Subject: Four-wheeled robot for indoor mapping research

Hello,

Our university lab studies indoor mapping and search and rescue. We need a four-wheeled mobile robot to carry our laptop and sensors, two a year. Students will move and add sensors between projects with hand tools.

It runs on vinyl and short carpet, dry but dusty. It must turn on the spot, reach 0.5 m/s and straddle 50 mm debris. Limits: 600 mm wide, 550 long, 950 high, and 17 kg with everything aboard, so that one person can lift it.

It carries:
- A closed laptop, 342 x 230 x 28 mm, up to 2.5 kg, removable without tools.
- A laser scanner, 60 x 60 x 87 mm, 0.21 kg, with four M3 holes on a 40 mm square underneath. Its scan plane lies 57 mm above its base and must clear our 750 mm desks when level. The laptop must be able to tip it 40 degrees each way, sideways and fore-and-aft.
- A depth camera, 280 mm wide, 0.55 kg, on an 86 x 70 mm foot with two M3 holes 50 mm apart. It tilts itself 27 degrees each way. Its lenses sit 50 mm above the foot and belong at least 550 mm above the floor.

The sensors take 12 V, at 0.7 A and 1 A, and talk USB. We need two hours' running at a mean 60 W from a 14.8 V pack. It must charge in place from our 16.8 V, 3 A charger (5.5 x 2.5 mm plug, centre plus).

One hand switch must cut power to everything that moves, without the scanner then striking metal.

Please aim for 2,500 euros a robot in parts and work, without laptop, scanner and camera. A small metalworking shop will make it. There is no money for dedicated tooling, and one technician assembles it.

Regards,
Robotics laboratory

# The design

**1. Turning on the spot sizes the drive**

At the 17 kg limit each wheel carries on average 17 x 9.81 / 4 = 42 N. I take friction as 0.8 on vinyl and 1.1 on carpet.

Two driven wheels with castors would turn easily, but small castors stop at debris. Steered wheels need extra actuators. I therefore drive all four wheels separately and skid-steer.

The wheels are bought, 185 mm across and 82 wide, with a wheelbase of 300 and a track of 440. The share of friction that the motors overcome is 300 / √(300² + 440²) = 0.563. On carpet that is 1.1 x 42 N x 0.0925 m x 0.563 = 2.4 N m a wheel. Using the full 550 mm length would give a 365 mm wheelbase and 2.7 N m.

A 36 mm planetary gearmotor, 100:1, is rated at 2.5 N m. At that torque it turns 400 degrees/s, or 0.65 m/s at the tyre. The current limit allows 3.5 N m, against 5 N m for the gearbox and 9 N m for the coupling.

**2. The laptop sets the frame's width**

The drives and wheels add about 223 mm to the frame's width. With the laptop's 342 mm side across, between two uprights, the frame would be at least 382 wide and the robot 605, which is too much. The laptop therefore lies lengthwise, between uprights 260 apart, in a frame 300 wide and 420 long. Overall width is 523.

**3. A frame that students can rearrange**

A welded or bent-sheet frame fixes every sensor position on the day it is made. I use 20 x 20 mm T-slot profile in 6063-T6, joined by bought corner brackets. It needs little more than a saw, and sensors can move along the slots.

- Two rings of profile lie one above the other with a 10 mm gap. Sills and posts stand on the upper ring, and the mast stands on the sills.
- The lower deck is 5 mm acetal at 180 mm height. It holds battery, board and switches, which keeps the 0.85 kg battery low.
- Two acetal strips carry the laptop 291 mm above the floor. With 6.25 N on each foot, 45 mm from the rails, a strip sags about 2 mm.
- Pads on the frame's front would be the plainest bumpers, but the tyres stand 32.5 mm ahead of that front and could climb a wall. A 5 mm aluminium plate under each end of the lower ring therefore reaches 27.5 mm beyond the tyres, over the robot's full width. At the current limit the wheels push with 4 x 3.5 / 0.0925 = 151 N. All of it on one tip, 111 mm from the plate's leg, gives 30 MPa.

**4. Keeping wheel loads out of the gearbox**

A wheel fixed straight to the motor's shaft is the cheapest layout. Every turn would then put up to 1.1 x 42 N x 92.5 mm = 4.3 N m of bending on the gearbox's bearings.

Instead, each wheel has its own hub on two 6902 bearings, 28 mm apart, on either side of the tyre's middle plane. The skid moment puts 153 N on each, and the weight on the wheel adds about 32 N to the outer one. Their static rating is about 2.2 kN. An Oldham coupling brings in torque only.

The housing stands on four pillars, 36 mm outside a side plate of 7.94 mm 6061-T6. The motor sits on the plate's inner face. Weight and side force together bend the plate with 42 x 66 + 46 x 130 = 8.8 N m. Even if all of that crossed the plate's narrowest section, 35 mm of metal beside the window and two screw holes, the stress would be 24 MPa.

Four dowels place each plate. One enters a hole in the lower rail and sets the wheelbase, two rest on that rail, and the upper ring rests on the fourth. The 10 mm gap between the rings gives them room.

The hub is free-cutting steel. At 3.5 N m its flatted tail, taken as a 7 mm round, sees 16 x 3500 / (π x 7³) = 52 MPa.

**5. Seeing over desks**

A single central post would be simpler, but would stand where the laptop lies. Two uprights form a portal 676 mm high that the laptop slides through. One crossbar carries the camera and the top one carries the scanner.

Fore and aft, bare uprights would be free over their whole 476 mm. A brace at camera height ties them to a back stay, so that three posts share the load. The scan plane is then at 827 mm and the lenses are at 618.

**6. Tipping the scanner both ways**

Industrial actuators would take too much of the 2,500 euros, so I use two standard hobby servos. One above the other, they give roll and pitch, each 45 degrees either way. Each lies in a bent cradle, with a yoke held by its horn at one end and a pivot at the other, so the servo's bearing does not carry the head alone.

Roll is the harder axis. The scanner's centre is 124 mm above it: 0.21 x 9.81 x 0.124 x sin 45° = 0.18 N m. With sheet metal and the second servo I estimate 0.25 N m, against 0.4 rated.

A dead servo lets the head fall. Rubber wedges under the yokes catch it at 48 degrees, before metal meets at about 51.

**7. Power and one switch**

The pack holds 14.8 V x 10 Ah = 148 Wh. Four motors at their 3.7 A limit take 14.8 A, so the main fuse is 20 A and the drive switch 25 A. All moving equipment lies behind that switch. A toggle on the lower deck would be cheaper, but a hand would have to find it under the laptop. The drive switch is therefore a latching mushroom button outside the right mast upright, 570 mm above the floor. It is pushed downward, between the wheels, so a blow doesn't tip the robot. Two toggles on the lower deck switch sensors and logic.

The controller is to drop all four drives at 25 degrees of tilt, well before the 48 at which the robot balances on its rear wheels.

One board carries the motor bridges, converters and controller. Each lead to the board has a keyed plug, with one plug family for each duty. Leads from below pass the deck through grommets, except one encoder lead, which loops round the frame. Runs along the brace, the back stay, the mast and the lowest rails are tied to them. The scanner's and servos' leads hang in free loops.

**Making two a year without tooling**

- Profiles: sawn. The four side rails are all drilled in the same jig, so any one fits anywhere.
- Decks, bumpers, shelves, cradles and yokes: laser-cut, and bent where needed. Holes that must line up are drilled after bending.
- Side plates: laser-cut outline, then milled. Motor bore and dowel holes share one set-up.
- Pillars, housings, hubs, spacers and pivot bushes: turned from bar.
- Motors, couplings, wheels, bearings, servos, brackets and fasteners: bought.

**Assembly and service**

1. Load the slot nuts and bolt the lower ring on a flat table.
2. Build each drive on the bench, hang it on its dowels and bolt it.
3. Lay on the upper ring, then add bearers, sills, posts and mast.
4. Fit the lower deck with its switches and board, then the battery, and wire the motors.
5. Add bumpers, upper rails, crossbars, laptop stop, back stay and brace.
6. Fit gimbal, camera, stop button, strips, wheels and laptop, and tie the cables.

For service, a wheel comes off with one nut. Behind it, six screws and the motor's plug free the drive, which draws out sideways.

**Check against the brief**

- Size: met. 523 x 540 x 859 mm, bumpers included; the tipping scanner stays below 870.
- Mass, 17 kg: not shown yet. The parts add up to about 15.5 kg and the heaviest laptop adds about half a kilogram, which leaves 1 kg for the leads and the board's components. These must be weighed before release.
- Turning: met on vinyl, 1.7 against 2.5 N m at 17 kg. On carpet the average wheel takes 2.4 N m, so a more heavily loaded one can pass the rating, though not the 3.5 N m limit; to be tested. If the motors overheat, they need a higher rating.
- Speed: met, 0.65 m/s at rated torque.
- Debris, 50 mm: met, 59.5 mm under the side plates.
- Scan plane and lenses: met, 827 and 618 mm.
- Sensor supply: met, a 12 V converter for 3 A against 1.7 A.
- Sensor holes and data: met, M3 holes on a 40 mm square and 50 mm apart, and a USB link from each sensor to the laptop, the camera's through the board.
- Camera tilt: the camera passes the mast by an estimated 3 mm at full tilt, to be tested.
- Tipping, 40 degrees: met on range and torque. The scanner's case passes within a few millimetres of metal, to be tested.
- Two hours at 60 W: met on nominal capacity, 148 / 60 = 2.5 h. The run needs 120 Wh, or 81% of that; what the pack holds when charged through the board's diode, and as it ages, is still to be measured.
- Charging in place: met, through a 5.5 x 2.5 mm socket on the lower deck, centre plus, rated 24 V and 5 A against 16.8 V and 3 A.
- Laptop without tools: met. It lies loose and can slide before it meets its stop, so the strips need grip pads or a hand-fastened strap, neither of which is drawn so far.
- One switch: met for cutting power. The buffers' catch is to be tested.
- Rearranging with hand tools: met for everything on slots.
- Cost: not costed. Profile, laser-cut sheet, catalogue drive parts and hobby servos serve it. The parts and the shop's hours still have to be priced before anything is bought.

Weak spots, all still open:
- There is no brake. The wheels coast after a stop, by an estimated half metre. I must ask the laboratory whether that will do; if not, the drives need brakes.
- The bumpers lie 125 mm above the floor, and a tyre can still climb an obstacle that passes under them. Before anyone drives the robot, the firmware must cut the drives at 25 degrees of tilt, and that is still to be written and tested.
- In the drives, only the wheel bearings are sealed against dust. The motors and couplings need covers, which aren't in the model yet.

design.py (build123d, millimetres) builds the pieces and their assembly, and ends with product, the parts list, where each made piece names the folder of its shop programs. Its other words: bodies: what moves as one, the first standing still; joins: how the copies of a body hold; joints: a tree, each at 0 in the pose drawn; stops: copies that meet at the end of a range; rolls: how it runs on the floor; cables: drawn only; order: each copy with the way it comes from, and how far; show: about six seconds of the product at work; along: threaded on before the wire is fixed; carries: the load of its use; yearly: how many are made in a year; spec: the ratings, loads, sizes and flows of such a product; drives: what moves each axis; tools: tool points with their payload. Part 1 of 3:

FILE: design.py
"""Four-wheeled skid-steer research robot: T-slot chassis, laptop, depth camera and a laser scanner on a gimbal.

The robot faces -y, so its left side is at +x.
"""
import math
from collections import defaultdict

from build123d import *
from build123d.topology import SkipClean


# ---- T-slot profile 20 x 20, slot 6, for M4 slot nuts
PROFILE = 20
HALF = PROFILE / 2
PROFILE_CORNER = 1.5
PROFILE_BORE = 4.2
SLOT_OPEN, SLOT_WIDE, SLOT_LIP, SLOT_DEEP = 6.2, 12, 1.6, 6.3
PROFILE_WEB = 1.5
SLOT_NUT_L, SLOT_NUT_END, SLOT_NUT_W, SLOT_NUT_T, SLOT_NUT_BEVEL = 11.5, 4, 8, 3.7, 1.3  # SLOT_NUT_END: from the thread to the nearer end
SLOT_NUT_NECK, SLOT_NUT_RIB, SLOT_NUT_BALL, SLOT_NUT_BALL_X = 5.8, 0.8, 2.5, 5.6

# ---- Frame
WIDTH, LENGTH = 300, 420
SIDE_X, END_Y = WIDTH / 2 - HALF, LENGTH / 2 - HALF  # middles of the side and end rails
INNER_X, INNER_Y = SIDE_X - HALF, END_Y - HALF
CROSS_L, SILL_L = 2 * INNER_X, 2 * INNER_Y
POST_L, MAST_L, STAY_L = 120, 476, 280
LOWER_Z = 140  # middle of the lower ring
RING_GAP = 10
RING_Z = LOWER_Z + PROFILE + RING_GAP  # middle of the ring under the deck
SILL_Z = RING_Z + PROFILE  # the sills carry mast and post brackets
UPPER_Z = 276  # middle of the upper rails
MAST_Y = -20
MAST_TOP = SILL_Z + HALF + MAST_L
CAMERA_BAR_Z = UPPER_Z + STAY_L
BRACE_L = INNER_Y - MAST_Y - HALF  # from the mast's lower crossbar to the back stay
TIE_Y, TIE_Z, MOTOR_TIES_Y = 165, 480, (-50, 30)  # cable ties on the brace, the back stay and the lowest side rails
BRACKET_R, BRACKET_W, BRACKET_T, BRACKET_CHEEK, BRACKET_HOLE = 21, 18, 3, 2, 12
COVER_T, COVER_ARM, COVER_BARB, COVER_CATCH_R = 1.2, (1, 4), 0.4, 11

# ---- Screw holes and sheet
M3_CLEAR, M4_CLEAR, M4_CORE, M4_PITCH = 3.4, 4.5, 3.3, 0.7
SHEET, BEND_R = 1.9, 1.9
M3_SINK = 6.72  # head of ISO 10642
DECK_T = 5
SMALL_WASHER_T, LARGE_WASHER_T, SPRING_WASHER_T = 0.5, 1, 0.9
SPRING_WASHER_D, SPRING_WASHER_B = 7.6, 1.5
DECK_WASHERS_T = SPRING_WASHER_T + LARGE_WASHER_T

# ---- Decks
DECK_Z = RING_Z + HALF
DECK_TOP = DECK_Z + DECK_T
DECK_W = CROSS_L - 1
DECK_SCREWS = [(x, y) for y in (-END_Y, END_Y) for x in (-100, 0, 100)]
SWITCHES = [(x, -178) for x in (0, 65)]  # sensors and logic
SWITCH_HOLE = 12.2  # also for the charging socket
CHARGE_AT = (110, 152)  # reached from the robot's left side
SWITCH_LEAD_HOLE, MOTOR_LEAD_HOLES, LEAD_HOLE_D = (-80, -132), [(-110, 118), (110, 118)], 22
GROMMET_BORE, GROMMET_D, GROMMET_HEAD, GROMMET_BARB, GROMMET_NOSE = 19, 25, 1.6, 0.6, 3
STRIP_W, STRIP_X = 79.5, 90
STRIP_SCREWS = [(x, y) for y in (-END_Y, END_Y) for x in (-25, 25)]
STRIP_Z = UPPER_Z + HALF
BUMPER_W, BUMPER_DEEP, BUMPER_OUT, BUMPER_T, BUMPER_R = 523, 26, 70, 5, 10  # BUMPER_OUT: from the middle of the end rail to its front edge, beyond the tyres
BUMPER_LEG_W, BUMPER_LEG_X, BUMPER_SCREWS = 60, 120, (-120, -98, 98, 120)
STOP_W, STOP_H, STOP_T, STOP_OUT, STOP_TIP_R = 20, 53, 2.66, 19, 14  # STOP_OUT: from its screws to its front face
STOP_HOLES = [(13, 5), (46, 3)]  # height and diameter
STOP_SLOT_Z, STOP_SLOT_L, STOP_SLOT_W = 32, 16, 6
STOP_BEND_R, STOP_FOOT_W, STOP_FOOT_R, STOP_SCREWS = 4, 40, 2, [(-13, 0), (13, 0)]  # its foot under the rail

# ---- Wheels: one-fifth-scale, 24 mm hexagon
TYRE_D, TYRE_W = 185, 82
TRACK, WHEELBASE = 440, 300
AXLE_Z = TYRE_D / 2
TYRE_WALL, TYRE_CROWN, TYRE_SHOULDER = 2, 4, 7
STUD_D, STUD_H, STUD_PITCH, STUDS_ACROSS = 4, 1.8, 5.6, 13
TREAD_SECTORS, STUD_ROWS, STUD_ROW_ANGLE = 24, 4, 3.5
SHOULDER_STUD_LEAN = (42, 20)  # the last stud of the long and the short rows
RIM_R, RIM_WALL, RING_W, RING_R = 70, 2.5, 7, 75
WHEEL_HEX, SPOKES = 24, 6

# ---- Drive module; z runs outward along the axle, y points down
WHEEL_RATED, WHEEL_PEAK, WHEEL_SPEED = 2.5, 3.5, 400  # N m at 2.7 A, N m at the driver's limit, degrees a second at the rated torque
MOTOR_LIMIT = 3.7  # amperes, in driving and in braking

# Planetary gear motor, from its face, which lies on the inside of the side plate
MOTOR_D, MOTOR_GEARS, MOTOR_CAN, MOTOR_CAN_L, ENCODER_D, ENCODER_L = 36, 39.5, 35.8, 57, 32, 14
MOTOR_SOCKET, MOTOR_SOCKET_UP = (15, 5, 4.5), 7
MOTOR_RING, MOTOR_THREAD, MOTOR_BOSS, MOTOR_BOSS_H = 28, 7, 22, 2.5
MOTOR_SCREWS = [(MOTOR_RING / 2 * math.cos(math.radians(a)), MOTOR_RING / 2 * math.sin(math.radians(a))) for a in range(45, 360, 90)]
SHAFT_D, SHAFT_L, SHAFT_FLAT, SHAFT_FLAT_L = 8, 20, 7, 15

SIDE_PLATE_T, SIDE_PLATE_W, SIDE_PLATE_R, BOSS_BORE = 7.94, 66, 3, MOTOR_BOSS + 0.1
SIDE_PLATE_UP = SILL_Z + HALF - AXLE_Z
SIDE_PLATE_COLUMNS = (-20, 20)
SIDE_PLATE_ROWS = [[(x, AXLE_Z - z) for x in SIDE_PLATE_COLUMNS] for z in (LOWER_Z, RING_Z, SILL_Z)]
PLATE_WINDOW, PLATE_WINDOW_Z = (22, 29, 4), 179
DOWEL_D, DOWEL_L, DOWEL_SEAT, DOWEL_CLEAR = 4, 16, 3.98, 4.3
# One dowel enters a hole in the lowest rail and sets the wheelbase, two lie on that rail, and the deck's ring lies on the fourth
DOWELS = [(0, AXLE_Z - LOWER_Z), *[(x, AXLE_Z - LOWER_Z - HALF - DOWEL_D / 2) for x in SIDE_PLATE_COLUMNS], (0, AXLE_Z - RING_Z + HALF + DOWEL_D / 2)]
RAIL_HOLES = [(LENGTH + end * WHEELBASE) / 2 for end in (-1, 1)]
PILLAR_AF, PILLAR_GAP, PILLAR_THREAD, PILLAR_DRILL = 7.938, 36, 11, 14
SPIGOT_D, SPIGOT_L, SPIGOT_SEAT, SPIGOT_SUNK = 7.5, 2, 7.6, 1.5  # each end of a pillar stands on the floor of a seat
PILLAR_L = PILLAR_GAP + 2 * SPIGOT_SUNK
PILLARS = [(x, y) for x in (-24, 24) for y in (-24, 24)]
LEAD_IN, SMALL_LEAD_IN = 0.5, 0.3

# From here on z = 0 is the back of the bearing housing
MOTOR_Z = -PILLAR_GAP - SIDE_PLATE_T
HOUSING_X = WIDTH / 2 - MOTOR_Z
WHEEL_Z = TRACK / 2 - HOUSING_X  # middle plane of the tyre
FLANGE_D, FLANGE_T, BARREL_D, HOUSING_END = 79, 5, 35, 37.5
BEARING_D, BEARING_BORE, BEARING_W = 28, 15, 7
BEARING_SEAT = BEARING_D + 0.01  # middle of H7: the outer rings stand still under their load, and slide in
INNER_BEARING_Z, OUTER_BEARING_Z = 1.5, 29.5  # two 6902-2RS, either side of the tyre's middle plane
BEARING_END = OUTER_BEARING_Z + BEARING_W
SPACER_Z = INNER_BEARING_Z + BEARING_W
SPACER_L, SPACER_BORE = OUTER_BEARING_Z - SPACER_Z, BEARING_BORE + 0.1  # it spaces the inner rings, and leaves the outer ones 0.2 of end float
BORE_GROOVE_W, SHAFT_GROOVE_W = 1.3, 1.1  # for circlips DIN 472 and DIN 471
BORE_GROOVES = [INNER_BEARING_Z + BEARING_W, OUTER_BEARING_Z - BORE_GROOVE_W]
HUB_START, HUB_FLAT_END, HUB_JOURNAL_Z, HUB_TAIL_D = -11.2, -2.7, -1.7, SHAFT_D - 0.02  # its tail is shaped like the motor's shaft
HUB_SHOULDER_D, HUB_HEX_Z, HUB_HEX_END, HUB_END = 17.5, 38.5, 45.5, 65
HUB_WAIST_D, HUB_LAND, HUB_RAMP = 14.4, 1.5, 1.2  # relieved between its two seats, which run on to centre the spacer
HUB_WAIST = (SPACER_Z + HUB_LAND, OUTER_BEARING_Z - HUB_LAND)
HUB_AF, HUB_THREAD, HUB_PITCH, HUB_RELIEF_D, HUB_RELIEF_W = 23.812, 10, 1.5, 7.8, 3
HUB_CORNER_D = 2 * HUB_AF / math.sqrt(3) + 0.4
WHEEL_WEB = 4.5

# The Oldham coupling between the pillars passes torque only: it gives 1 mm sideways, 2 degrees, and its gaps endways
COUPLING_D, COUPLING_L, COUPLING_BODY, COUPLING_GAP, COUPLING_BORE = 40, 32, 10, 0.3, SHAFT_D + 0.02
TONGUE_W, TONGUE_H = 12, 4.5
COUPLING_SCREW_D, COUPLING_SCREW_L = 5, 12
DISC_T = COUPLING_L - 2 * (COUPLING_BODY + COUPLING_GAP)

# ---- Gimbal: standard servos; along the output axis 0 is the underside of the ears
SERVO_L, SERVO_W, SERVO_UP, SERVO_DOWN, SERVO_AXIS = 40.4, 20, 10, 26.7, 10.1
SERVO_EARS, SERVO_EAR_T, SERVO_HOLES_X, SERVO_HOLES_Y = 54.5, 2.5, 49.5, 10
SERVO_BOSS_H, SPLINE_D = 1.6, 5.9
HORN_D, HORN_T, HORN_TOP, HORN_PCD = 21, 2.5, 18, 14
CRADLE_L, CRADLE_DEEP, CRADLE_AXIS_Z, CRADLE_WALL_W, CRADLE_CORNER = 57, 31.7, 13.7, 40, 3
CRADLE_TAB_R = 4.5  # rounder, to clear the scanner at full pitch
CRADLE_H = CRADLE_AXIS_Z + SERVO_W / 2
CRADLE_GAP, CRADLE_OPEN, CRADLE_WING = SERVO_L + 1, 3.9, 26.5
CRADLE_FEET, CRADLE_SPARES = ([(x, y) for x in (-24.5, 24.5)] for y in (-17.7, -9.7))
CRADLE_FOOT_HOLE, CLINCH_HOLE = 4.2, 4.2
YOKE_W, YOKE_H, YOKE_HORN_HOLE, PIVOT_HOLE = 25, 32, 6, 5
YOKE_SPAN = HORN_TOP + CRADLE_DEEP + SHEET  # between its cheeks
YOKE_MID = HORN_TOP - YOKE_SPAN / 2
YOKE_SCREWS = [(x, y) for x in (-4, 4) for y in (-13, 13)]
YOKE_RELIEF_R, YOKE_RELIEF_DEEP = 4, 1.5  # a scallop in each edge of the web passes the servo's ear and the cradle's tab
EARS_ON_YOKE = -YOKE_MID
PITCH_AHEAD, SCANNER_AHEAD = 4, 4  # the upper cradle and the scanner's plate each stand so far ahead of the yoke below
PLATE_SCREWS = [(y, x + SCANNER_AHEAD) for x, y in YOKE_SCREWS]  # sunk under the scanner
SCANNER_SCREWS = [(x, y) for x in (-20, 20) for y in (-20, 20)]  # the scanner's four M3 holes
CRADLE_ON_YOKE = 11.5  # from the cradle's ear face to the middle of the yoke below it
CRADLE_SCREWS = [(y + PITCH_AHEAD, x - CRADLE_ON_YOKE) for x, y in YOKE_SCREWS]
BUSH_D, BUSH_L, BUSH_FLANGE, BUSH_FLANGE_T, BUSH_BORE, BUSH_CHAMFER = 4.95, 3.8, 7.5, 1, 3.1, 0.3  # its flange seats on the cradle's wall; the cheek may stray 0.9 along it
STUD_OUT = 12.4  # the pivot stud's end, from the cradle's wall
ROLL_X, ROLL_EARS_Y = -2, -2.3
PITCH_POSE = 6
GIMBAL_RANGE, GIMBAL_STOP = 45, 48  # each way from level, in roll and in pitch: the controller's range, and where the buffers touch
# Under each yoke's web a wedge of rubber, 80 Shore A, catches the head when the servos are dead: one way on the servo's case, the other on the cradle's tab
BUFFER_W, BUFFER_T, BUFFER_NOSE_R, BUFFER_Y = 21, 10, 1.5, 4.5
BUFFER_KEY_W, BUFFER_KEY_H, BUFFER_PLAY = 8, 1.6, 0.2
SCANNER_PLATE_W, SCANNER_PLATE_L, SCANNER_PLATE_T, SCANNER_NOTCH = 80, 62, 3.04, (8, 2.2)
EAR_WINDOW_AT, EAR_WINDOW = (-6, 25), (14, 20)  # open to the back edge; it takes the servo's ear when the scanner looks fully up
SCANNER_W, SCANNER_BASE_H, SCANNER_SEAM, SCANNER_COLLAR = 60, 41, 19, 45
SCANNER_WINDOW, SCANNER_BAND_Z, SCANNER_CAP_Z, SCANNER_H = (50, 46), 71, 79.5, 87
SCANNER_HEAD_W, SCANNER_HEAD_R, SCANNER_CORE_D = 55, 13, 54
SCANNER_SCALLOP, SCANNER_SCALLOP_DEEP, SCANNER_SCALLOP_R = 24, 4, 2

# ---- Depth camera and its shelf
SHELF_W, SHELF_FRONT, SHELF_BACK = 98, -85, 40
SHELF_SCREWS = [(0, 8), (0, 30)]  # into the brace
SHELF_HOLE = (-37, -77)
SHELF_PINS = [(x, MAST_Y) for x in (-26, 26)]  # under the camera's foot; they stand in the crossbar's slot, and set the camera square and clear of the mast
PIN_D, PIN_L, PIN_HOLE, PIN_TIP_D, PIN_TAPER = 6, 8, 6.5, 5, 2
SHELF_Z = CAMERA_BAR_Z + HALF
CAMERA_Y, CAMERA_PIVOT_H = -47, 32
CAMERA_SCREWS, CAMERA_THREAD = [(-25, -14), (25, -14)], 8  # the foot is sold with plain holes that the screws thread themselves into
CAMERA_FOOT = (86, 70)
CAMERA_W, CAMERA_BACK_W, CAMERA_FRONT, CAMERA_BACK, CAMERA_LOW, CAMERA_HIGH = 280, 212, -30, 28, 2, 39
LENS_D, LENS_X, LENS_Z, LENS_DEEP = 18, (-63, -13, 12), 18, 2
CAMERA_BEZEL, CAMERA_SEAM, CAMERA_LAMP_X, CAMERA_LAMP_D = 8, 0.6, -39, 3

LAPTOP_W, LAPTOP_L, LAPTOP_BASE_H, LAPTOP_H, LAPTOP_CORNER = 230, 342, 21, 28, 5
LAPTOP_AT, LAPTOP_SKEW, LAPTOP_STRIP = (-9, 3), 2.5, 15
LAPTOP_BEVEL, LAPTOP_BEVEL_Z, LAPTOP_SEAMS_X = 7, 14, (45, 66, 101)  # its near side falls back from just above the sockets downward
LAPTOP_SEAM, LAPTOP_SEAM_Z = 0.5, 18.5
LAPTOP_CHARGER, LAPTOP_VGA = (-77, 8), (8, 9)
LAPTOP_PORTS = [(-97, 7, 5, 7), (*LAPTOP_VGA, 18, 8), (35, 9, 14, 5), (56, 10, 13, 5.5), (77, 11, 13, 5.5)]  # lock, screens and USB: middle, width, height
LAPTOP_USB = [(-70, 14), (-35, 14), (55, 14)]  # sockets in its far side

# ---- Circlip DIN 472, 28 x 1.2
BORE_CLIP_T = 1.2  # ring thickness
BORE_CLIP_LUG = 4.8  # height of the lugs, across the ring
BORE_CLIP_B = 2.9  # ring's width opposite the gap
BORE_CLIP_HOLE = 2  # plier holes
BORE_CLIP_GROOVE = 29.4  # groove diameter
BORE_CLIP_GAP = 5.4  # gap between the lugs, fitted

# ---- Circlip DIN 471, 15 x 1
SHAFT_CLIP_T = 1  # ring thickness
SHAFT_CLIP_LUG = 3.6  # height of the lugs, across the ring
SHAFT_CLIP_B = 2.2  # ring's width opposite the gap
SHAFT_CLIP_HOLE = 1.7  # plier holes
SHAFT_CLIP_WIDE = 3.4  # width of a lug, along the ring
SHAFT_CLIP_GROOVE = 14.3  # groove diameter
SHAFT_CLIP_GAP = 3.3  # gap between the lugs, fitted

# ---- Hexagon standoff
STANDOFF_M = 3  # thread, major diameter
STANDOFF_L = 10  # length
STANDOFF_AF = 5.5  # width across flats
STANDOFF_DEPTH = 5.0  # thread depth from each end; half of L where it runs right through

# ---- Charging socket, for a 5.5 x 2.5 barrel plug with centre plus
CHARGE_PIN, CHARGE_MOUTH, CHARGE_DEEP, CHARGE_FLANGE, CHARGE_FLANGE_H = 2.45, 6.3, 10, 13.8, 2
CHARGE_NECK, CHARGE_FLATS, CHARGE_L, CHARGE_NUT_AF, CHARGE_NUT_H = 12, 11, 14, 14, 4.3
CHARGE_TAG, CHARGE_TAGS_X = (0.4, 2.2, 4.5), (0, 4)  # pin and sleeve

# ---- Battery, fuse, inertial sensor and board
BATTERY = (148, 78, 42)
BATTERY_Y = -33
FOAM_T, FOAM_SQUEEZED = 6, 4
STRAP_X, STRAP_W, STRAP_FOOT, STRAP_HOLE_Y = -8, 20, 30, 60
STRAP_SPAN, STRAP_H = BATTERY[1] + 1, BATTERY[2] + FOAM_SQUEEZED
BEARERS_Y = [BATTERY_Y - STRAP_HOLE_Y, BATTERY_Y + STRAP_HOLE_Y]  # two cross rails carry the deck under the battery
FUSE_AT, FUSE_BODY, FUSE_HOLES, FUSE_TAB_PITCH = (68, BEARERS_Y[0]), (44, 16, 16), 54, 34
IMU_AT, IMU_BODY, IMU_HOLES = (40, BEARERS_Y[1]), (26, 24, 10), 36
EAR_T, EAR_W = 2, 10
TAB = (0.8, 6.3, 8)  # for 6.3 mm push-on terminals
BOARD_W, BOARD_L, BOARD_T, BOARD_Y, BOARD_HOLE, BOARD_CORNER = 180, 130, 1.6, 118, 3.2, 3
BOARD_SCREWS = [(x, y) for x in (-85, 85) for y in (-60, 60)] + [(0, -34), (0, 60)]
BOARD_Z = DECK_TOP + STANDOFF_L
SOCKETS = {  # middle of each socket on the board
    "battery": (12, -55), "drive switch": (-12, -55), "sensor switch": (-22, -42), "logic switch": (22, -42), "charger": (47, -57), "imu": (66, -58),
    "front left motor": (82, -38), "front left encoder": (82, -12), "rear left motor": (82, 26), "rear left encoder": (82, 46),
    "front right motor": (-82, -38), "front right encoder": (-82, -12), "rear right motor": (-82, 26), "rear right encoder": (-82, 46),
    "roll servo": (58, 59), "pitch servo": (38, 59), "usb": (18, 63.5), "scanner": (-18, 59), "camera": (-40, 59), "camera usb": (-62, 55),
}
PEG_D, PEGS = 3, [(SOCKETS["drive switch"][0] + 3.2, SOCKETS["drive switch"][1] + y) for y in (-6.2, 6.2)]  # of the Mega-Fit header

BOTTOM = (Align.CENTER, Align.CENTER, Align.MIN)
TOP = (Align.CENTER, Align.CENTER, Align.MAX)


# ======================================================================== frame
def profile_outline():
    """Corners of the section as (x, y, radius), anticlockwise."""
    slant = PROFILE_WEB / math.sqrt(2)
    floor = HALF - SLOT_DEEP
    half_slot = [(HALF, SLOT_OPEN / 2), (HALF - SLOT_LIP, SLOT_OPEN / 2), (HALF - SLOT_LIP, SLOT_WIDE / 2), (SLOT_WIDE / 2 + slant, SLOT_WIDE / 2), (floor, floor - slant)]
    side = [(x, -y, 0) for x, y in half_slot] + [(x, y, 0) for x, y in reversed(half_slot)] + [(HALF, HALF, PROFILE_CORNER)]
    return [(x * c - y * s, x * s + y * c, r) for c, s in ((1, 0), (0, 1), (-1, 0), (0, -1)) for x, y, r in side]


def profile(length):
    with BuildPart() as rail:
        with BuildSketch():
            Polygon(*[corner[:2] for corner in profile_outline()], align=None)
            RectangleRounded(PROFILE, PROFILE, PROFILE_CORNER, mode=Mode.INTERSECT)
            Circle(PROFILE_BORE / 2, mode=Mode.SUBTRACT)
        extrude(amount=length)
    return rail.part


def make_side_rail():
    with BuildPart() as rail:
        add(profile(LENGTH))
        with Locations(*[Location((0, 0, z), (0, 90, 0)) for z in RAIL_HOLES]):
            Cylinder(DOWEL_CLEAR / 2, PROFILE, mode=Mode.SUBTRACT)  # through the core, for the side plates' dowels
    return rail.part


def make_cross_rail():
    return profile(CROSS_L)


def make_sill():
    return profile(SILL_L)


def make_post():
    return profile(POST_L)


def make_mast_upright():
    return profile(MAST_L)


def make_back_stay():
    return profile(STAY_L)


def make_brace():
    return profile(BRACE_L)


def make_corner_bracket():
    """Its legs run along x and z."""
    with BuildPart() as bracket:
        with BuildSketch(Plane.XZ):
            Circle(BRACKET_R)
            Rectangle(BRACKET_R, BRACKET_R, align=Align.MIN, mode=Mode.INTERSECT)
        extrude(amount=BRACKET_W / 2, both=True)
        with Locations((BRACKET_T, 0, BRACKET_T)):
            Box(BRACKET_R, BRACKET_W - 2 * BRACKET_CHEEK, BRACKET_R, align=(Align.MIN, Align.CENTER, Align.MIN), mode=Mode.SUBTRACT)
        with Locations((BRACKET_HOLE, 0, 0), Location((0, 0, BRACKET_HOLE), (0, 90, 0))):
            Cylinder(M4_CLEAR / 2, BRACKET_T, align=BOTTOM, mode=Mode.SUBTRACT)
        with Locations(Rot(0, -45, 0) * Pos(COVER_CATCH_R, 0, 0)):
            Box(2.4, BRACKET_W - 2 * BRACKET_CHEEK + 1.4, COVER_ARM[1] + 0.4, align=(Align.MAX, Align.CENTER, Align.CENTER), mode=Mode.SUBTRACT)  # catches for the cover
    return bracket.part


def make_bracket_cover():
    cheek, (arm_t, arm_w), tip = BRACKET_W / 2 - BRACKET_CHEEK, COVER_ARM, COVER_CATCH_R - 2
    with BuildPart() as cover:
        with BuildSketch(Plane.XZ):
            Circle(BRACKET_R)
            Circle(BRACKET_R - COVER_T, mode=Mode.SUBTRACT)
            with Locations((BRACKET_T, BRACKET_T)):
                Rectangle(BRACKET_R, BRACKET_R, align=Align.MIN, mode=Mode.INTERSECT)
        extrude(amount=cheek, both=True)
        with BuildSketch(Plane.XY.rotated((0, -45, 0))):
            Polygon((tip, cheek - arm_t), (BRACKET_R - 0.6, cheek - arm_t), (BRACKET_R - 0.6, cheek), (COVER_CATCH_R, cheek), (COVER_CATCH_R, cheek + COVER_BARB), (tip, cheek - 0.3), align=None)
            mirror(about=Plane.XZ)  # two barbed arms
        extrude(amount=arm_w / 2, both=True)
    return cover.part


def either_side(centre, pitch):
    return [(centre[0] + side * pitch / 2, centre[1]) for side in (-1, 1)]


STRAP_SCREWS = [(STRAP_X, y) for y in BEARERS_Y]
BATTERY_STOP_SCREWS = either_side((0, BATTERY_Y), BATTERY[0] + 2 * BRACKET_HOLE)
EAR_SCREWS = either_side(FUSE_AT, FUSE_HOLES) + either_side(IMU_AT, IMU_HOLES)
STANDOFFS = [(x, y + BOARD_Y) for x, y in BOARD_SCREWS]


def make_lower_deck():
    with BuildPart() as deck:
        with BuildSketch():
            RectangleRounded(DECK_W, LENGTH, 1)
            with Locations(*DECK_SCREWS, *STRAP_SCREWS, *BATTERY_STOP_SCREWS, *EAR_SCREWS):
                Circle(M4_CLEAR / 2, mode=Mode.SUBTRACT)
            with Locations(*STANDOFFS):
                Circle(M3_CLEAR / 2, mode=Mode.SUBTRACT)
            with Locations(*SWITCHES, CHARGE_AT):
                Circle(SWITCH_HOLE / 2, mode=Mode.SUBTRACT)
            with Locations(SWITCH_LEAD_HOLE, *MOTOR_LEAD_HOLES):
                Circle(LEAD_HOLE_D / 2, mode=Mode.SUBTRACT)
        extrude(amount=DECK_T)
    return deck.part


def make_deck_strip():
    with BuildPart() as strip:
        with BuildSketch():
            RectangleRounded(STRIP_W, LENGTH, 1)
            with Locations(*STRIP_SCREWS):
                Circle(M4_CLEAR / 2, mode=Mode.SUBTRACT)
        extrude(amount=DECK_T)
    return strip.part


def make_bumper():
    """z = 0 lies against the underside of an end rail; y runs out of the frame."""
    with BuildPart() as bumper:
        with BuildSketch():
            with Locations((0, BUMPER_OUT)):
                RectangleRounded(BUMPER_W, BUMPER_DEEP, BUMPER_R, align=(Align.CENTER, Align.MAX))
            with Locations(*either_side((0, -HALF), 2 * BUMPER_LEG_X)):
                Rectangle(BUMPER_LEG_W, HALF + BUMPER_OUT - BUMPER_DEEP / 2, align=(Align.CENTER, Align.MIN))
            with Locations(*[(x, 0) for x in BUMPER_SCREWS]):
                Circle(M4_CLEAR / 2, mode=Mode.SUBTRACT)
        extrude(amount=BUMPER_T)
    return bumper.part


def bent_section(plane, *corners, thickness=SHEET, radius=BEND_R):
    """The section of a bent sheet, from the corners of its middle line."""
    with BuildSketch(plane) as section:
        with BuildLine():
            FilletPolyline(*corners, radius=radius + thickness / 2)
            offset(amount=thickness / 2, side=Side.BOTH, kind=Kind.INTERSECTION)
        make_face()
        for end, before in ((corners[0], corners[1]), (corners[-1], corners[-2])):  # square ends
            with Locations(Location(end, math.degrees(math.atan2(end[1] - before[1], end[0] - before[0])))):
                Rectangle(thickness, 1.5 * thickness, align=(Align.MIN, Align.CENTER), mode=Mode.SUBTRACT)
    return section.sketch


def make_laptop_stop():
    """An angle whose foot lies on z = 0, with its screws on the x axis."""
    mid = STOP_T / 2
    with BuildPart() as stop:
        extrude(bent_section(Plane.YZ, (0, mid), (mid - STOP_OUT, mid), (mid - STOP_OUT, STOP_H), thickness=STOP_T, radius=STOP_BEND_R), amount=STOP_W / 2, both=True)
        with BuildSketch():
            RectangleRounded(STOP_FOOT_W, PROFILE, STOP_FOOT_R)
            with Locations(*STOP_SCREWS):
                Circle(M4_CLEAR / 2, mode=Mode.SUBTRACT)
        extrude(amount=STOP_T)
        with BuildSketch(Plane.XZ.offset(STOP_OUT)):
            with Locations((0, STOP_H - STOP_TIP_R)):
                Rectangle(STOP_W, STOP_TIP_R, align=(Align.CENTER, Align.MIN))
                Circle(STOP_TIP_R, mode=Mode.SUBTRACT)
            for height, diameter in STOP_HOLES:
                with Locations((0, height)):
                    Circle(diameter / 2)
            with Locations((0, STOP_SLOT_Z)):
                SlotOverall(STOP_SLOT_L, STOP_SLOT_W, rotation=90)
        extrude(amount=-STOP_T, mode=Mode.SUBTRACT)
    return stop.part


def make_camera_shelf():
    with BuildPart() as shelf:
        with BuildSketch():
            with Locations((0, (SHELF_FRONT + SHELF_BACK) / 2)):
                RectangleRounded(SHELF_W, SHELF_BACK - SHELF_FRONT, 1)
            with Locations(*SHELF_SCREWS, SHELF_HOLE):
                Circle(M4_CLEAR / 2, mode=Mode.SUBTRACT)
            with Locations(*[(x, y + CAMERA_Y) for x, y in CAMERA_SCREWS]):
                Circle(M3_CLEAR / 2, mode=Mode.SUBTRACT)
            with Locations(*SHELF_PINS):
                Circle(PIN_HOLE / 2, mode=Mode.SUBTRACT)
        extrude(amount=SHEET)
    return shelf.part


# ======================================================================== wheel drives
def turned(*corners):
    """A half section in the XZ plane, from (radius, z) corners."""
    with BuildSketch(Plane.XZ) as section:
        Polygon(*corners, align=None)
    return section.sketch


def spigot_seat():
    """A pillar's seat, sunk from z = 0 downward."""
    seat = SPIGOT_SEAT / 2
    with BuildPart() as room:
        revolve(turned((0, 0), (seat + SMALL_LEAD_IN, 0), (seat, -SMALL_LEAD_IN), (seat, -SPIGOT_SUNK), (0, -SPIGOT_SUNK)), Axis.Z)
    return room.part


def make_side_plate():
    """z = 0 lies against the rails and takes the motor."""
    with BuildPart() as plate:
        with BuildSketch():
            with Locations((0, SIDE_PLATE_W / 2)):
                RectangleRounded(SIDE_PLATE_W, SIDE_PLATE_W / 2 + SIDE_PLATE_UP, SIDE_PLATE_R, align=(Align.CENTER, Align.MAX))
            with Locations((0, AXLE_Z - PLATE_WINDOW_Z)):
                RectangleRounded(*PLATE_WINDOW, mode=Mode.SUBTRACT)
        extrude(amount=SIDE_PLATE_T)
        with Locations(Rot(180, 0, 0)):
            CounterSinkHole(BOSS_BORE / 2, BOSS_BORE / 2 + SMALL_LEAD_IN, counter_sink_angle=90)
        with Locations(*[Location((x, y, 0), (180, 0, 0)) for x, y in DOWELS]):
            CounterSinkHole(DOWEL_SEAT / 2, DOWEL_SEAT / 2 + SMALL_LEAD_IN, counter_sink_angle=90)
        with Locations(*MOTOR_SCREWS):
            Hole(M3_CLEAR / 2)
        with Locations(*PILLARS, *sum(SIDE_PLATE_ROWS, [])):
            Hole(M4_CLEAR / 2)
        with Locations(*[(x, y, SIDE_PLATE_T) for x, y in PILLARS]):
            add(spigot_seat(), mode=Mode.SUBTRACT)
    return plate.part


def make_pillar():
    spigot = SPIGOT_D / 2
    with BuildPart() as pillar:
        with BuildSketch(Plane.XY.offset(SPIGOT_L)):
            RegularPolygon(PILLAR_AF / 2, 6, major_radius=False)
        extrude(amount=PILLAR_L - 2 * SPIGOT_L)
        for end in (Location(), Location((0, 0, PILLAR_L), (180, 0, 0))):
            revolve(end * turned((0, 0), (spigot - SMALL_LEAD_IN, 0), (spigot, SMALL_LEAD_IN), (spigot, SPIGOT_L), (0, SPIGOT_L)), Axis.Z)
            with Locations(end):
                Cylinder(2, PILLAR_THREAD, align=BOTTOM, mode=Mode.SUBTRACT)  # M4
                Cylinder(M4_CORE / 2, PILLAR_DRILL, align=BOTTOM, mode=Mode.SUBTRACT)
    return pillar.part


def make_bearing_housing():
    """One straight bore; each bearing slides in from its own end, up to a circlip."""
    rim, barrel, seat = FLANGE_D / 2, BARREL_D / 2, BEARING_SEAT / 2
    with BuildPart() as housing:
        revolve(turned((seat, LEAD_IN), (seat + LEAD_IN, 0), (rim - LEAD_IN, 0), (rim, LEAD_IN), (rim, FLANGE_T - LEAD_IN), (rim - LEAD_IN, FLANGE_T), (barrel, FLANGE_T),
                       (barrel, HOUSING_END - LEAD_IN), (barrel - LEAD_IN, HOUSING_END), (seat + LEAD_IN, HOUSING_END), (seat, HOUSING_END - LEAD_IN)), Axis.Z)
        with Locations(*[(0, 0, z) for z in BORE_GROOVES]):
            Cylinder(BORE_CLIP_GROOVE / 2, BORE_GROOVE_W, align=BOTTOM, mode=Mode.SUBTRACT)
        with Locations(*[Location((x, y, 0), (180, 0, 0)) for x, y in PILLARS]):
            Hole(M4_CLEAR / 2)
            add(spigot_seat(), mode=Mode.SUBTRACT)
    return housing.part


def make_hub():
    tail, journal, shoulder, thread, relief = HUB_TAIL_D / 2, BEARING_BORE / 2, HUB_SHOULDER_D / 2, HUB_THREAD / 2, HUB_RELIEF_D / 2
    flat, corner, waist, (waist_start, waist_end) = HUB_AF / 2, HUB_CORNER_D / 2, HUB_WAIST_D / 2, HUB_WAIST
    relief_end = HUB_HEX_END + HUB_RELIEF_W
    with BuildPart() as hub:
        revolve(turned((0, HUB_START), (tail - LEAD_IN, HUB_START), (tail, HUB_START + LEAD_IN), (tail, HUB_JOURNAL_Z),
                       (journal - LEAD_IN, HUB_JOURNAL_Z), (journal, HUB_JOURNAL_Z + LEAD_IN), (journal, waist_start), (waist, waist_start + HUB_RAMP),
                       (waist, waist_end - HUB_RAMP), (journal, waist_end), (journal, BEARING_END), (shoulder, BEARING_END), (shoulder, HUB_HEX_Z),
                       (corner, HUB_HEX_Z), (corner, HUB_HEX_END - 1), (corner - 1, HUB_HEX_END), (relief, HUB_HEX_END), (relief, relief_end), (thread, relief_end),
                       (thread, HUB_END - 1), (thread - 1, HUB_END), (0, HUB_END)), Axis.Z)
        with BuildSketch(Plane.XY.offset(HUB_START)):
            RegularPolygon(flat, 6, major_radius=False)  # fits the wheel's 24 mm hexagon
        extrude(amount=HUB_END - HUB_START, mode=Mode.INTERSECT)
        with BuildSketch(Plane.XY.offset(INNER_BEARING_Z)):
            Circle(journal)
            Circle(SHAFT_CLIP_GROOVE / 2, mode=Mode.SUBTRACT)
        extrude(amount=-SHAFT_GROOVE_W, mode=Mode.SUBTRACT)
        with Locations((0, SHAFT_FLAT - SHAFT_D / 2, HUB_FLAT_END)):
            Box(SHAFT_D, SHAFT_D, HUB_FLAT_END - HUB_START, align=(Align.CENTER, Align.MIN, Align.MAX), mode=Mode.SUBTRACT)  # flat for the coupling's set screw
    return hub.part


def make_bearing_spacer():
    """As wide as the hub's shoulder, so that it touches the inner rings only."""
    bore, outside = SPACER_BORE / 2, HUB_SHOULDER_D / 2
    with BuildPart() as spacer:
        revolve(turned((bore + SMALL_LEAD_IN, 0), (outside, 0), (outside, SPACER_L), (bore + SMALL_LEAD_IN, SPACER_L), (bore, SPACER_L - SMALL_LEAD_IN), (bore, SMALL_LEAD_IN)), Axis.Z)
    return spacer.part


def make_coupling_hub():
    """Its tongue runs along x; one set screw comes from +y onto the shaft's flat, the other from +x."""
    with BuildPart() as half:
        Cylinder(COUPLING_D / 2, COUPLING_BODY + TONGUE_H, align=BOTTOM)
        with Locations((0, 0, COUPLING_BODY)):
            with GridLocations(0, COUPLING_D + TONGUE_W, 1, 2):
                Box(COUPLING_D, COUPLING_D, TONGUE_H, align=BOTTOM, mode=Mode.SUBTRACT)
        Hole(COUPLING_BORE / 2)
        chamfer(half.edges().group_by(Axis.Z)[0], LEAD_IN)
        with Locations(*[Location((0, 0, COUPLING_BODY / 2), turn) for turn in ((-90, 0, 0), (0, 90, 0))]):
            Cylinder(COUPLING_SCREW_D / 2, COUPLING_D, align=BOTTOM, mode=Mode.SUBTRACT)  # M5
    return half.part


def make_coupling_disc():
    with BuildPart() as disc:
        Cylinder(COUPLING_D / 2, DISC_T, align=BOTTOM)
        Box(COUPLING_D, TONGUE_W, TONGUE_H, align=BOTTOM, mode=Mode.SUBTRACT)
        with Locations((0, 0, DISC_T)):
            Box(TONGUE_W, COUPLING_D, TONGUE_H, align=TOP, mode=Mode.SUBTRACT)
    return disc.part


def make_gear_motor():
    end = -MOTOR_GEARS - MOTOR_CAN_L
    with BuildPart() as motor:
        Cylinder(MOTOR_D / 2, MOTOR_GEARS, align=TOP)
        chamfer(motor.edges().filter_by(GeomType.CIRCLE), 0.4)
        with BuildSketch(Plane.XY.offset(-MOTOR_THREAD - 1), Plane.XY.offset(2 - MOTOR_GEARS)):
            Circle(MOTOR_D / 2)
            Circle(MOTOR_D / 2 - 0.4, mode=Mode.SUBTRACT)
        extrude(amount=0.5, mode=Mode.SUBTRACT)  # joints of front cover, ring gear and motor flange
        Cylinder(MOTOR_BOSS / 2, MOTOR_BOSS_H, align=BOTTOM)
        with Locations(*MOTOR_SCREWS):
            Cylinder(1.5, MOTOR_THREAD, align=TOP, mode=Mode.SUBTRACT)  # M3
        Cylinder(SHAFT_D / 2 + 0.1, 2 * MOTOR_THREAD, mode=Mode.SUBTRACT)
        with Locations((0, 0, -MOTOR_GEARS)):
            Cylinder(MOTOR_CAN / 2, MOTOR_CAN_L, align=TOP)
        fillet(motor.edges().filter_by(GeomType.CIRCLE).group_by(Axis.Z)[0], 1)
        with Locations((0, 0, end)):
            Cylinder(ENCODER_D / 2, ENCODER_L, align=TOP)  # encoder under its cap
        with Locations((0, -MOTOR_SOCKET_UP, end - ENCODER_L)):
            Box(*MOTOR_SOCKET, align=TOP)  # keyed socket for six wires
    return motor.part


def make_motor_shaft():
    with BuildPart() as shaft:
        with Locations((0, 0, SHAFT_L)):
            Cylinder(SHAFT_D / 2, SHAFT_L + MOTOR_THREAD - 0.1, align=TOP)
        chamfer(shaft.edges().group_by(Axis.Z)[-1], LEAD_IN)
        with Locations((0, SHAFT_FLAT - SHAFT_D / 2, SHAFT_L)):
            Box(SHAFT_D, SHAFT_D, SHAFT_FLAT_L, align=(Align.CENTER, Align.MIN, Align.MAX), mode=Mode.SUBTRACT)
    return shaft.part


def tyre_section(inset):
    """The carcass from bead to bead, so much inside its outer face."""
    crown, side = TYRE_D / 2 - STUD_H - inset, TYRE_W / 2 - inset
    with BuildSketch(Plane.XZ) as section:
        with BuildLine():
            ThreePointArc((crown - TYRE_CROWN, -side), (crown, 0), (crown - TYRE_CROWN, side))
            Polyline((crown - TYRE_CROWN, side), (RIM_R + RIM_WALL, side), (RIM_R + RIM_WALL, -side), (crown - TYRE_CROWN, -side))
        make_face()
        fillet(section.vertices().group_by(Axis.X)[-1], TYRE_SHOULDER - inset)
    return section.sketch


def make_tyre():
    """The tread repeats in sectors of staggered rows, with a wider gap between them."""
    arc = ((TYRE_W / 2) ** 2 + TYRE_CROWN ** 2) / (2 * TYRE_CROWN)
    sector = 360 / TREAD_SECTORS
    shoulder_z, tip = TYRE_W / 2 - TYRE_SHOULDER, TYRE_SHOULDER + STUD_H
    shoulder_r = TYRE_D / 2 - STUD_H - arc + math.sqrt((arc - TYRE_SHOULDER) ** 2 - shoulder_z ** 2)  # centre of the shoulder's round
    studs = []
    for row in range(STUD_ROWS):
        count, turn = STUDS_ACROSS - row % 2, Rot(0, 0, sector / 2 + (row - (STUD_ROWS - 1) / 2) * STUD_ROW_ANGLE)
        for k in range(count):
            lean = (k - (count - 1) / 2) * STUD_PITCH / arc
            root = (TYRE_D / 2 - arc * (1 - math.cos(lean)), 0, arc * math.sin(lean))
            studs.append(turn * Location(root, (0, 90 - math.degrees(lean), 0)))
        for side in (-1, 1):
            studs.append(turn * Location((shoulder_r, 0, side * shoulder_z), (0, 90 - side * SHOULDER_STUD_LEAN[row % 2], 0)) * Pos(0, 0, tip))
    with BuildPart() as piece:
        revolve(tyre_section(0), Axis.Z, sector)
        revolve(tyre_section(TYRE_WALL), Axis.Z, mode=Mode.SUBTRACT)
        with Locations((0, 0, TYRE_W / 2), (0, 0, -TYRE_W / 2)):
            Cylinder(RING_R, 1, mode=Mode.SUBTRACT)  # seats of the bead rings
        with Locations(*studs):
            Cylinder(STUD_D / 2, STUD_H + 0.8, align=TOP)
    first, *others = [where * piece.part.solid() for where in PolarLocations(0, TREAD_SECTORS)]
    with SkipClean():
        return first.fuse(*others, glue=True)


def make_tyre_insert():
    with BuildPart() as insert:
        revolve(tyre_section(TYRE_WALL), Axis.Z)
    return insert.part


def make_rim():
    """Its middle plane is z = 0; the dish stands towards the outside."""
    seat, web = HUB_HEX_Z + 1.5 - WHEEL_Z, HUB_HEX_END - WHEEL_Z
    with BuildPart() as rim:
        Cylinder(RIM_R + RIM_WALL, TYRE_W - 2 * RING_W)
        Cylinder(RIM_R, TYRE_W, mode=Mode.SUBTRACT)
        for side in (Location(), Rot(180, 0, 0)):
            revolve(side * bead_ring_section(), Axis.Z, mode=Mode.SUBTRACT)
        with BuildSketch(Plane.XY.offset(web)):
            Circle(RIM_R + 1)
            with PolarLocations(46, SPOKES):
                Circle(17, mode=Mode.SUBTRACT)
        extrude(amount=WHEEL_WEB)
        with BuildSketch(Plane.XY.offset(web)):
            Circle(18)
            with PolarLocations(RIM_R / 2 + 1, SPOKES, 180 / SPOKES):
                Rectangle(RIM_R, 3)  # ribs behind the spokes
            RegularPolygon(WHEEL_HEX / 2, 6, major_radius=False, mode=Mode.SUBTRACT)
        extrude(amount=seat - web)
        Hole(HUB_THREAD / 2 + 0.1)
    return rim.part


def bead_ring_section():
    face, root, outside = TYRE_W / 2, TYRE_W / 2 - RING_W, RIM_R + RIM_WALL
    hook = [(outside - 1, root), (outside - 1, root - 3), (outside - 1.7, root - 3), (outside - 1, root - 6), (outside, root - 6)]  # catches in the rim
    return turned((RIM_R, root), *hook, (outside, face - 0.5), (RING_R, face - 0.5), (RING_R, face + 0.5), (RIM_R, face + 0.5))


def make_bead_ring():
    with BuildPart() as ring:
        revolve(bead_ring_section(), Axis.Z)
    return ring.part


# ======================================================================== gimbal
def make_servo_cradle():
    """The servo lies along x on its side, its ears against the two tabs at y = 0, its output along +y."""
    mid = SHEET / 2
    with BuildPart() as cradle:
        extrude(bent_section(Plane.YZ, (-mid, CRADLE_H), (-mid, mid), (mid - CRADLE_DEEP, mid), (mid - CRADLE_DEEP, CRADLE_H)), amount=CRADLE_L / 2, both=True)
        with BuildSketch():
            with Locations(*either_side((0, -CRADLE_WING), CRADLE_L + CRADLE_WALL_W)):
                Rectangle(CRADLE_L, CRADLE_DEEP, align=(Align.CENTER, Align.MAX))  # the pivot wall is narrower than the base
            with Locations((0, -CRADLE_OPEN)):
                Rectangle(CRADLE_GAP, CRADLE_DEEP, align=(Align.CENTER, Align.MIN))  # open between the tabs
        extrude(amount=CRADLE_H, mode=Mode.SUBTRACT)
        for width, radius in ((CRADLE_L, CRADLE_TAB_R), (CRADLE_WALL_W, CRADLE_CORNER)):
            corners = cradle.edges().filter_by(Axis.Y).group_by(Axis.Z)[-1]
            fillet([e for e in corners if abs(abs(e.center().X) - width / 2) < 0.1], radius)
        with BuildSketch():
            with Locations(*CRADLE_FEET, *CRADLE_SPARES):
                Circle(CRADLE_FOOT_HOLE / 2)
            with Locations(*CRADLE_SCREWS):
                Circle(M3_CLEAR / 2)
        extrude(amount=SHEET, mode=Mode.SUBTRACT)
        with BuildSketch(Plane.XZ):
            with Locations((0, CRADLE_AXIS_Z)):
                with GridLocations(SERVO_HOLES_X, SERVO_HOLES_Y, 2, 2):
                    Circle(M3_CLEAR / 2)
                with GridLocations(2 * SERVO_AXIS, 0, 2, 1):
                    Circle(CLINCH_HOLE / 2)  # either hole takes the pivot
        extrude(amount=CRADLE_DEEP, mode=Mode.SUBTRACT)
    return cradle.part

def yoke_web_cuts():
    """The buffer's window and the two scallops."""
    with BuildSketch() as cuts:
        with Locations((0, BUFFER_Y)):
            Rectangle(BUFFER_KEY_W + BUFFER_PLAY, BUFFER_T + BUFFER_PLAY)
        with Locations(*either_side((0, EARS_ON_YOKE), YOKE_W + 2 * (YOKE_RELIEF_R - YOKE_RELIEF_DEEP))):
            Circle(YOKE_RELIEF_R)
    return cuts.sketch


def make_yoke():
    """It turns about y; the horn's cheek is at +y and the web's top at z = YOKE_H."""
    cheek, web = (YOKE_SPAN + SHEET) / 2, YOKE_H - SHEET / 2
    with BuildPart() as yoke:
        extrude(bent_section(Plane.YZ, (-cheek, -YOKE_W / 2), (-cheek, web), (cheek, web), (cheek, -YOKE_W / 2)), amount=YOKE_W / 2, both=True)
        with BuildSketch(Plane.XZ):
            Rectangle(YOKE_W, YOKE_W / 2, align=(Align.CENTER, Align.MAX))
            Circle(YOKE_W / 2, mode=Mode.SUBTRACT)
            Circle(PIVOT_HOLE / 2)
        extrude(amount=YOKE_SPAN, both=True, mode=Mode.SUBTRACT)
        with BuildSketch(Plane.XZ):
            Circle(YOKE_HORN_HOLE / 2)
            with PolarLocations(HORN_PCD / 2, 4):
                Circle(M3_CLEAR / 2)
        extrude(amount=-YOKE_SPAN, mode=Mode.SUBTRACT)
        with Locations(*[(x, y, YOKE_H) for x, y in YOKE_SCREWS]):
            Hole(M3_CLEAR / 2, 2 * SHEET)
        extrude(Plane.XY.offset(YOKE_H) * yoke_web_cuts(), amount=-SHEET, mode=Mode.SUBTRACT)
    return yoke.part


def make_stop_buffer():
    """The joint's axis is z and the web lies at +y. At the stop a flank lies level with the top of the servo."""
    web, stop = YOKE_H - SHEET, math.radians(GIMBAL_STOP)
    nose = SERVO_W / 2 / math.cos(stop)
    heel = nose + BUFFER_W / 2 * math.tan(stop)
    with BuildPart() as buffer:
        with BuildSketch() as flat:
            Polygon((0, nose), (BUFFER_W / 2, heel), (BUFFER_W / 2, web), (-BUFFER_W / 2, web), (-BUFFER_W / 2, heel), align=None)
            fillet(flat.vertices().sort_by(Axis.Y)[0], BUFFER_NOSE_R)
            with Locations((0, web)):
                Rectangle(BUFFER_KEY_W, BUFFER_KEY_H, align=(Align.CENTER, Align.MIN))  # its key takes the shear off the glue
        extrude(amount=BUFFER_T)
    return buffer.part


def make_pivot_bush():
    """Its flange's underside is z = 0; the journal points down."""
    bore, journal, flange = BUSH_BORE / 2, BUSH_D / 2, BUSH_FLANGE / 2
    with BuildPart() as bush:
        revolve(turned((bore, -BUSH_L), (journal - BUSH_CHAMFER, -BUSH_L), (journal, BUSH_CHAMFER - BUSH_L), (journal, 0), (flange, 0), (flange, BUSH_FLANGE_T), (bore, BUSH_FLANGE_T)), Axis.Z)
    return bush.part


def make_scanner_plate():
    with BuildPart() as plate:
        with BuildSketch():
            RectangleRounded(SCANNER_PLATE_W, SCANNER_PLATE_L, 1)
            with GridLocations(SCANNER_PLATE_W, 0, 2, 1):
                SlotOverall(2 * SCANNER_NOTCH[0], SCANNER_NOTCH[1], mode=Mode.SUBTRACT)
            with Locations(*SCANNER_SCREWS):
                Circle(M3_CLEAR / 2, mode=Mode.SUBTRACT)
            with Locations(EAR_WINDOW_AT):
                RectangleRounded(*EAR_WINDOW, 2, mode=Mode.SUBTRACT)
        extrude(amount=SCANNER_PLATE_T)
        with Locations(*[(x, y, SCANNER_PLATE_T) for x, y in PLATE_SCREWS]):
            CounterSinkHole(M3_CLEAR / 2, M3_SINK / 2, counter_sink_angle=90)
    return plate.part


def make_servo():
    """Its output's axis is z; the longer end of the case is at -x."""
    with BuildPart() as case:
        with BuildSketch(Plane.XY.offset(-SERVO_DOWN)):
            with Locations((-SERVO_AXIS, 0)):
                RectangleRounded(SERVO_L, SERVO_W, 1)
        extrude(amount=SERVO_UP + SERVO_DOWN)
        for z in (-2.5, 8 - SERVO_DOWN):  # seams between lid, middle and floor
            with BuildSketch(Plane.XY.offset(z)):
                with Locations((-SERVO_AXIS, 0)):
                    Rectangle(SERVO_L + 1, SERVO_W + 1)
                    RectangleRounded(SERVO_L - 0.6, SERVO_W - 0.6, 0.7, mode=Mode.SUBTRACT)
            extrude(amount=0.3, mode=Mode.SUBTRACT)
        with BuildSketch():
            with Locations((-SERVO_AXIS, 0)):
                RectangleRounded(SERVO_EARS, SERVO_W - 1.4, 2)
                with GridLocations(SERVO_HOLES_X, SERVO_HOLES_Y, 2, 2):
                    Circle(2, mode=Mode.SUBTRACT)
        extrude(amount=SERVO_EAR_T)
        with BuildSketch(Plane.XY.offset(SERVO_UP)):
            Circle(6.5)
            with Locations((-8.5, 0)):
                Circle(4.8)
        extrude(amount=SERVO_BOSS_H)
        with Locations((0, 0, SERVO_UP + SERVO_BOSS_H)):
            Hole(SPLINE_D / 2 + 0.05, SERVO_BOSS_H + 6)
        with Locations((SERVO_AXIS, 0, 4 - SERVO_DOWN)):
            Box(3, 5, 2.4)  # grommet of the lead
    return case.part


def make_servo_horn():
    """The output shaft with its round horn and the sunk screw that holds it."""
    with BuildPart() as horn:
        revolve(turned((0, SERVO_UP - 5.9), (SPLINE_D / 2, SERVO_UP - 5.9), (SPLINE_D / 2, SERVO_UP + SERVO_BOSS_H + 0.3), (4.4, SERVO_UP + SERVO_BOSS_H + 0.3), (4.4, HORN_TOP - HORN_T),
                       (HORN_D / 2, HORN_TOP - HORN_T), (HORN_D / 2, HORN_TOP), (3, HORN_TOP), (3, HORN_TOP - 1.5), (2.7, HORN_TOP - 1.5), (2.4, HORN_TOP - 0.2), (0, HORN_TOP - 0.2)), Axis.Z)
        with Locations((0, 0, HORN_TOP)):
            with PolarLocations(HORN_PCD / 2, 4):
                Hole(1.5, HORN_T)  # M3
    return horn.part


def make_scanner_base():
    corner = SCANNER_W / 2 - 2
    with BuildPart() as base:
        with BuildSketch():
            RectangleRounded(SCANNER_W, SCANNER_W, 2)
        extrude(amount=SCANNER_BASE_H)
        with BuildSketch(Plane.XY.offset(SCANNER_BASE_H)):
            RectangleRounded(SCANNER_W - 1, SCANNER_W - 1, 9)
        with BuildSketch(Plane.XY.offset(SCANNER_COLLAR)):
            RectangleRounded(SCANNER_W - 7, SCANNER_W - 7, 7)
        loft()
        with BuildSketch(Plane.XY.offset(SCANNER_SEAM)):
            Rectangle(SCANNER_W + 1, SCANNER_W + 1)
            RectangleRounded(SCANNER_W - 0.8, SCANNER_W - 0.8, 2, mode=Mode.SUBTRACT)
        extrude(amount=0.4, mode=Mode.SUBTRACT)
        with Locations((0, 0, SCANNER_SEAM + 4)):
            with GridLocations(2 * corner, 2 * corner, 2, 2):
                Cylinder(3, SCANNER_BASE_H, align=BOTTOM, mode=Mode.SUBTRACT)  # flutes for the case screws
                Cylinder(1.8, 1.5, align=BOTTOM)
        with Locations((0, 0, SCANNER_BASE_H + 1)):
            with PolarLocations(36, 4, 45):
                Box(8, 4, 4, align=BOTTOM, mode=Mode.SUBTRACT)  # each screw's pocket opens to the collar's corner
            with GridLocations(44, 44, 2, 2):
                Cylinder(3.2, 4, align=BOTTOM, mode=Mode.SUBTRACT)  # the window's screws
                Cylinder(2.2, 1.5, align=BOTTOM)
        with Locations(*SCANNER_SCREWS):
            Cylinder(1.5, 6, align=BOTTOM, mode=Mode.SUBTRACT)  # M3
        with Locations((0, 0, SCANNER_COLLAR)):
            Hole(3.05, 8)  # the mirror's spindle
        with Locations(*[Location((x, SCANNER_W / 2, 10), (-90, 0, 0)) for x in (10, 20)]):
            Cone(4, 3, 6, align=BOTTOM)  # glands of the supply and data leads
    return base.part


def make_scanner_window():
    low, high = SCANNER_WINDOW[0] / 2, SCANNER_WINDOW[1] / 2
    with BuildPart() as window:
        revolve(turned((low - 2, SCANNER_COLLAR), (low, SCANNER_COLLAR), (high, SCANNER_BAND_Z), (high - 2, SCANNER_BAND_Z)), Axis.Z)
    return window.part


def make_scanner_mirror():
    with BuildPart() as mirror_head:
        with Locations((0, 0, SCANNER_COLLAR + 0.3)):
            Cylinder(10, 24, align=BOTTOM)
            Cylinder(3, 8.2, align=TOP)
        split(bisect_by=Plane((0, 0, SCANNER_COLLAR + 13), z_dir=(0, -1, 1)), keep=Keep.BOTTOM)
    return mirror_head.part


def scanner_scallops():
    """One in each side of the head, where its round core shows between the corner lugs."""
    with BuildSketch(Plane.XY.offset(SCANNER_BAND_Z)) as scallops:
        with PolarLocations(SCANNER_HEAD_W / 2, 4):
            RectangleRounded(2 * SCANNER_SCALLOP_DEEP, SCANNER_SCALLOP, SCANNER_SCALLOP_R)
    return scallops.sketch


def make_scanner_band():
    core, foot = SCANNER_CORE_D / 2, SCANNER_HEAD_W / 2 - SCANNER_SCALLOP_DEEP - 0.5
    with BuildPart() as band:
        with BuildSketch(Plane.XY.offset(SCANNER_BAND_Z)):
            RectangleRounded(SCANNER_HEAD_W, SCANNER_HEAD_W, SCANNER_HEAD_R)
        extrude(amount=SCANNER_CAP_Z - SCANNER_BAND_Z)
        fillet(band.edges().group_by(Axis.Z)[0], 2.5)
        extrude(scanner_scallops(), amount=SCANNER_H, mode=Mode.SUBTRACT)
        revolve(turned((0, SCANNER_BAND_Z), (foot, SCANNER_BAND_Z), (core, SCANNER_CAP_Z - 2.5), (core, SCANNER_CAP_Z), (0, SCANNER_CAP_Z)), Axis.Z)
        with Locations(*[Location((x, -core, SCANNER_BAND_Z + 3), (90, 0, 0)) for x in (-3.5, 3.5)]):
            Cylinder(1, 7, mode=Mode.SUBTRACT)  # two pilot lamps
    return band.part


def make_scanner_cap():
    high = SCANNER_H - SCANNER_CAP_Z
    with BuildPart() as cap:
        with BuildSketch(Plane.XY.offset(SCANNER_CAP_Z)):
            RectangleRounded(SCANNER_HEAD_W, SCANNER_HEAD_W, SCANNER_HEAD_R)
        extrude(amount=high)
        fillet(cap.edges().group_by(Axis.Z)[-1], 3)
        extrude(scanner_scallops(), amount=SCANNER_H, mode=Mode.SUBTRACT)
        with BuildSketch(Plane.XZ) as core:
            with Locations((0, SCANNER_CAP_Z)):
                Rectangle(SCANNER_CORE_D / 2, high - 1.5, align=Align.MIN)
            fillet(core.vertices().group_by(Axis.X)[-1].sort_by(Axis.Y)[-1], 4)
        revolve(axis=Axis.Z)
        with Locations((0, 0, SCANNER_H)):
            Box(23, 23, 0.8, mode=Mode.SUBTRACT)  # recess for the type plate
        with Locations((0, 0, SCANNER_H - 3)):
            with GridLocations(39, 39, 2, 2):
                Cylinder(3.3, 3, align=BOTTOM, mode=Mode.SUBTRACT)
                Cylinder(2.2, 1.3, align=BOTTOM)
    return cap.part


# ======================================================================== camera and laptop
def make_camera_foot():
    width, depth = CAMERA_FOOT
    with BuildPart() as foot:
        for z, w, d, r in ((0, width - 4, depth - 2, 28), (7, width, depth, 29), (14, width - 24, depth - 20, 22), (21, 26, 22, 10)):
            with BuildSketch(Plane.XY.offset(z)):
                RectangleRounded(w, d, r)
        loft(ruled=True)
        Cylinder(6, CAMERA_PIVOT_H, align=BOTTOM)
        with Locations(Location((0, 0, CAMERA_PIVOT_H), (0, 90, 0))):
            Cylinder(8, 16)  # knuckle
            Cylinder(3, 28)
        with Locations(*CAMERA_SCREWS):
            Cylinder(1.5, CAMERA_THREAD, align=BOTTOM, mode=Mode.SUBTRACT)  # M3
        with Locations(Location((-18, depth / 2 - 3, 5), (-90, 0, 0))):
            Cone(4, 3, 10, align=BOTTOM)  # gland of its lead
    return foot.part
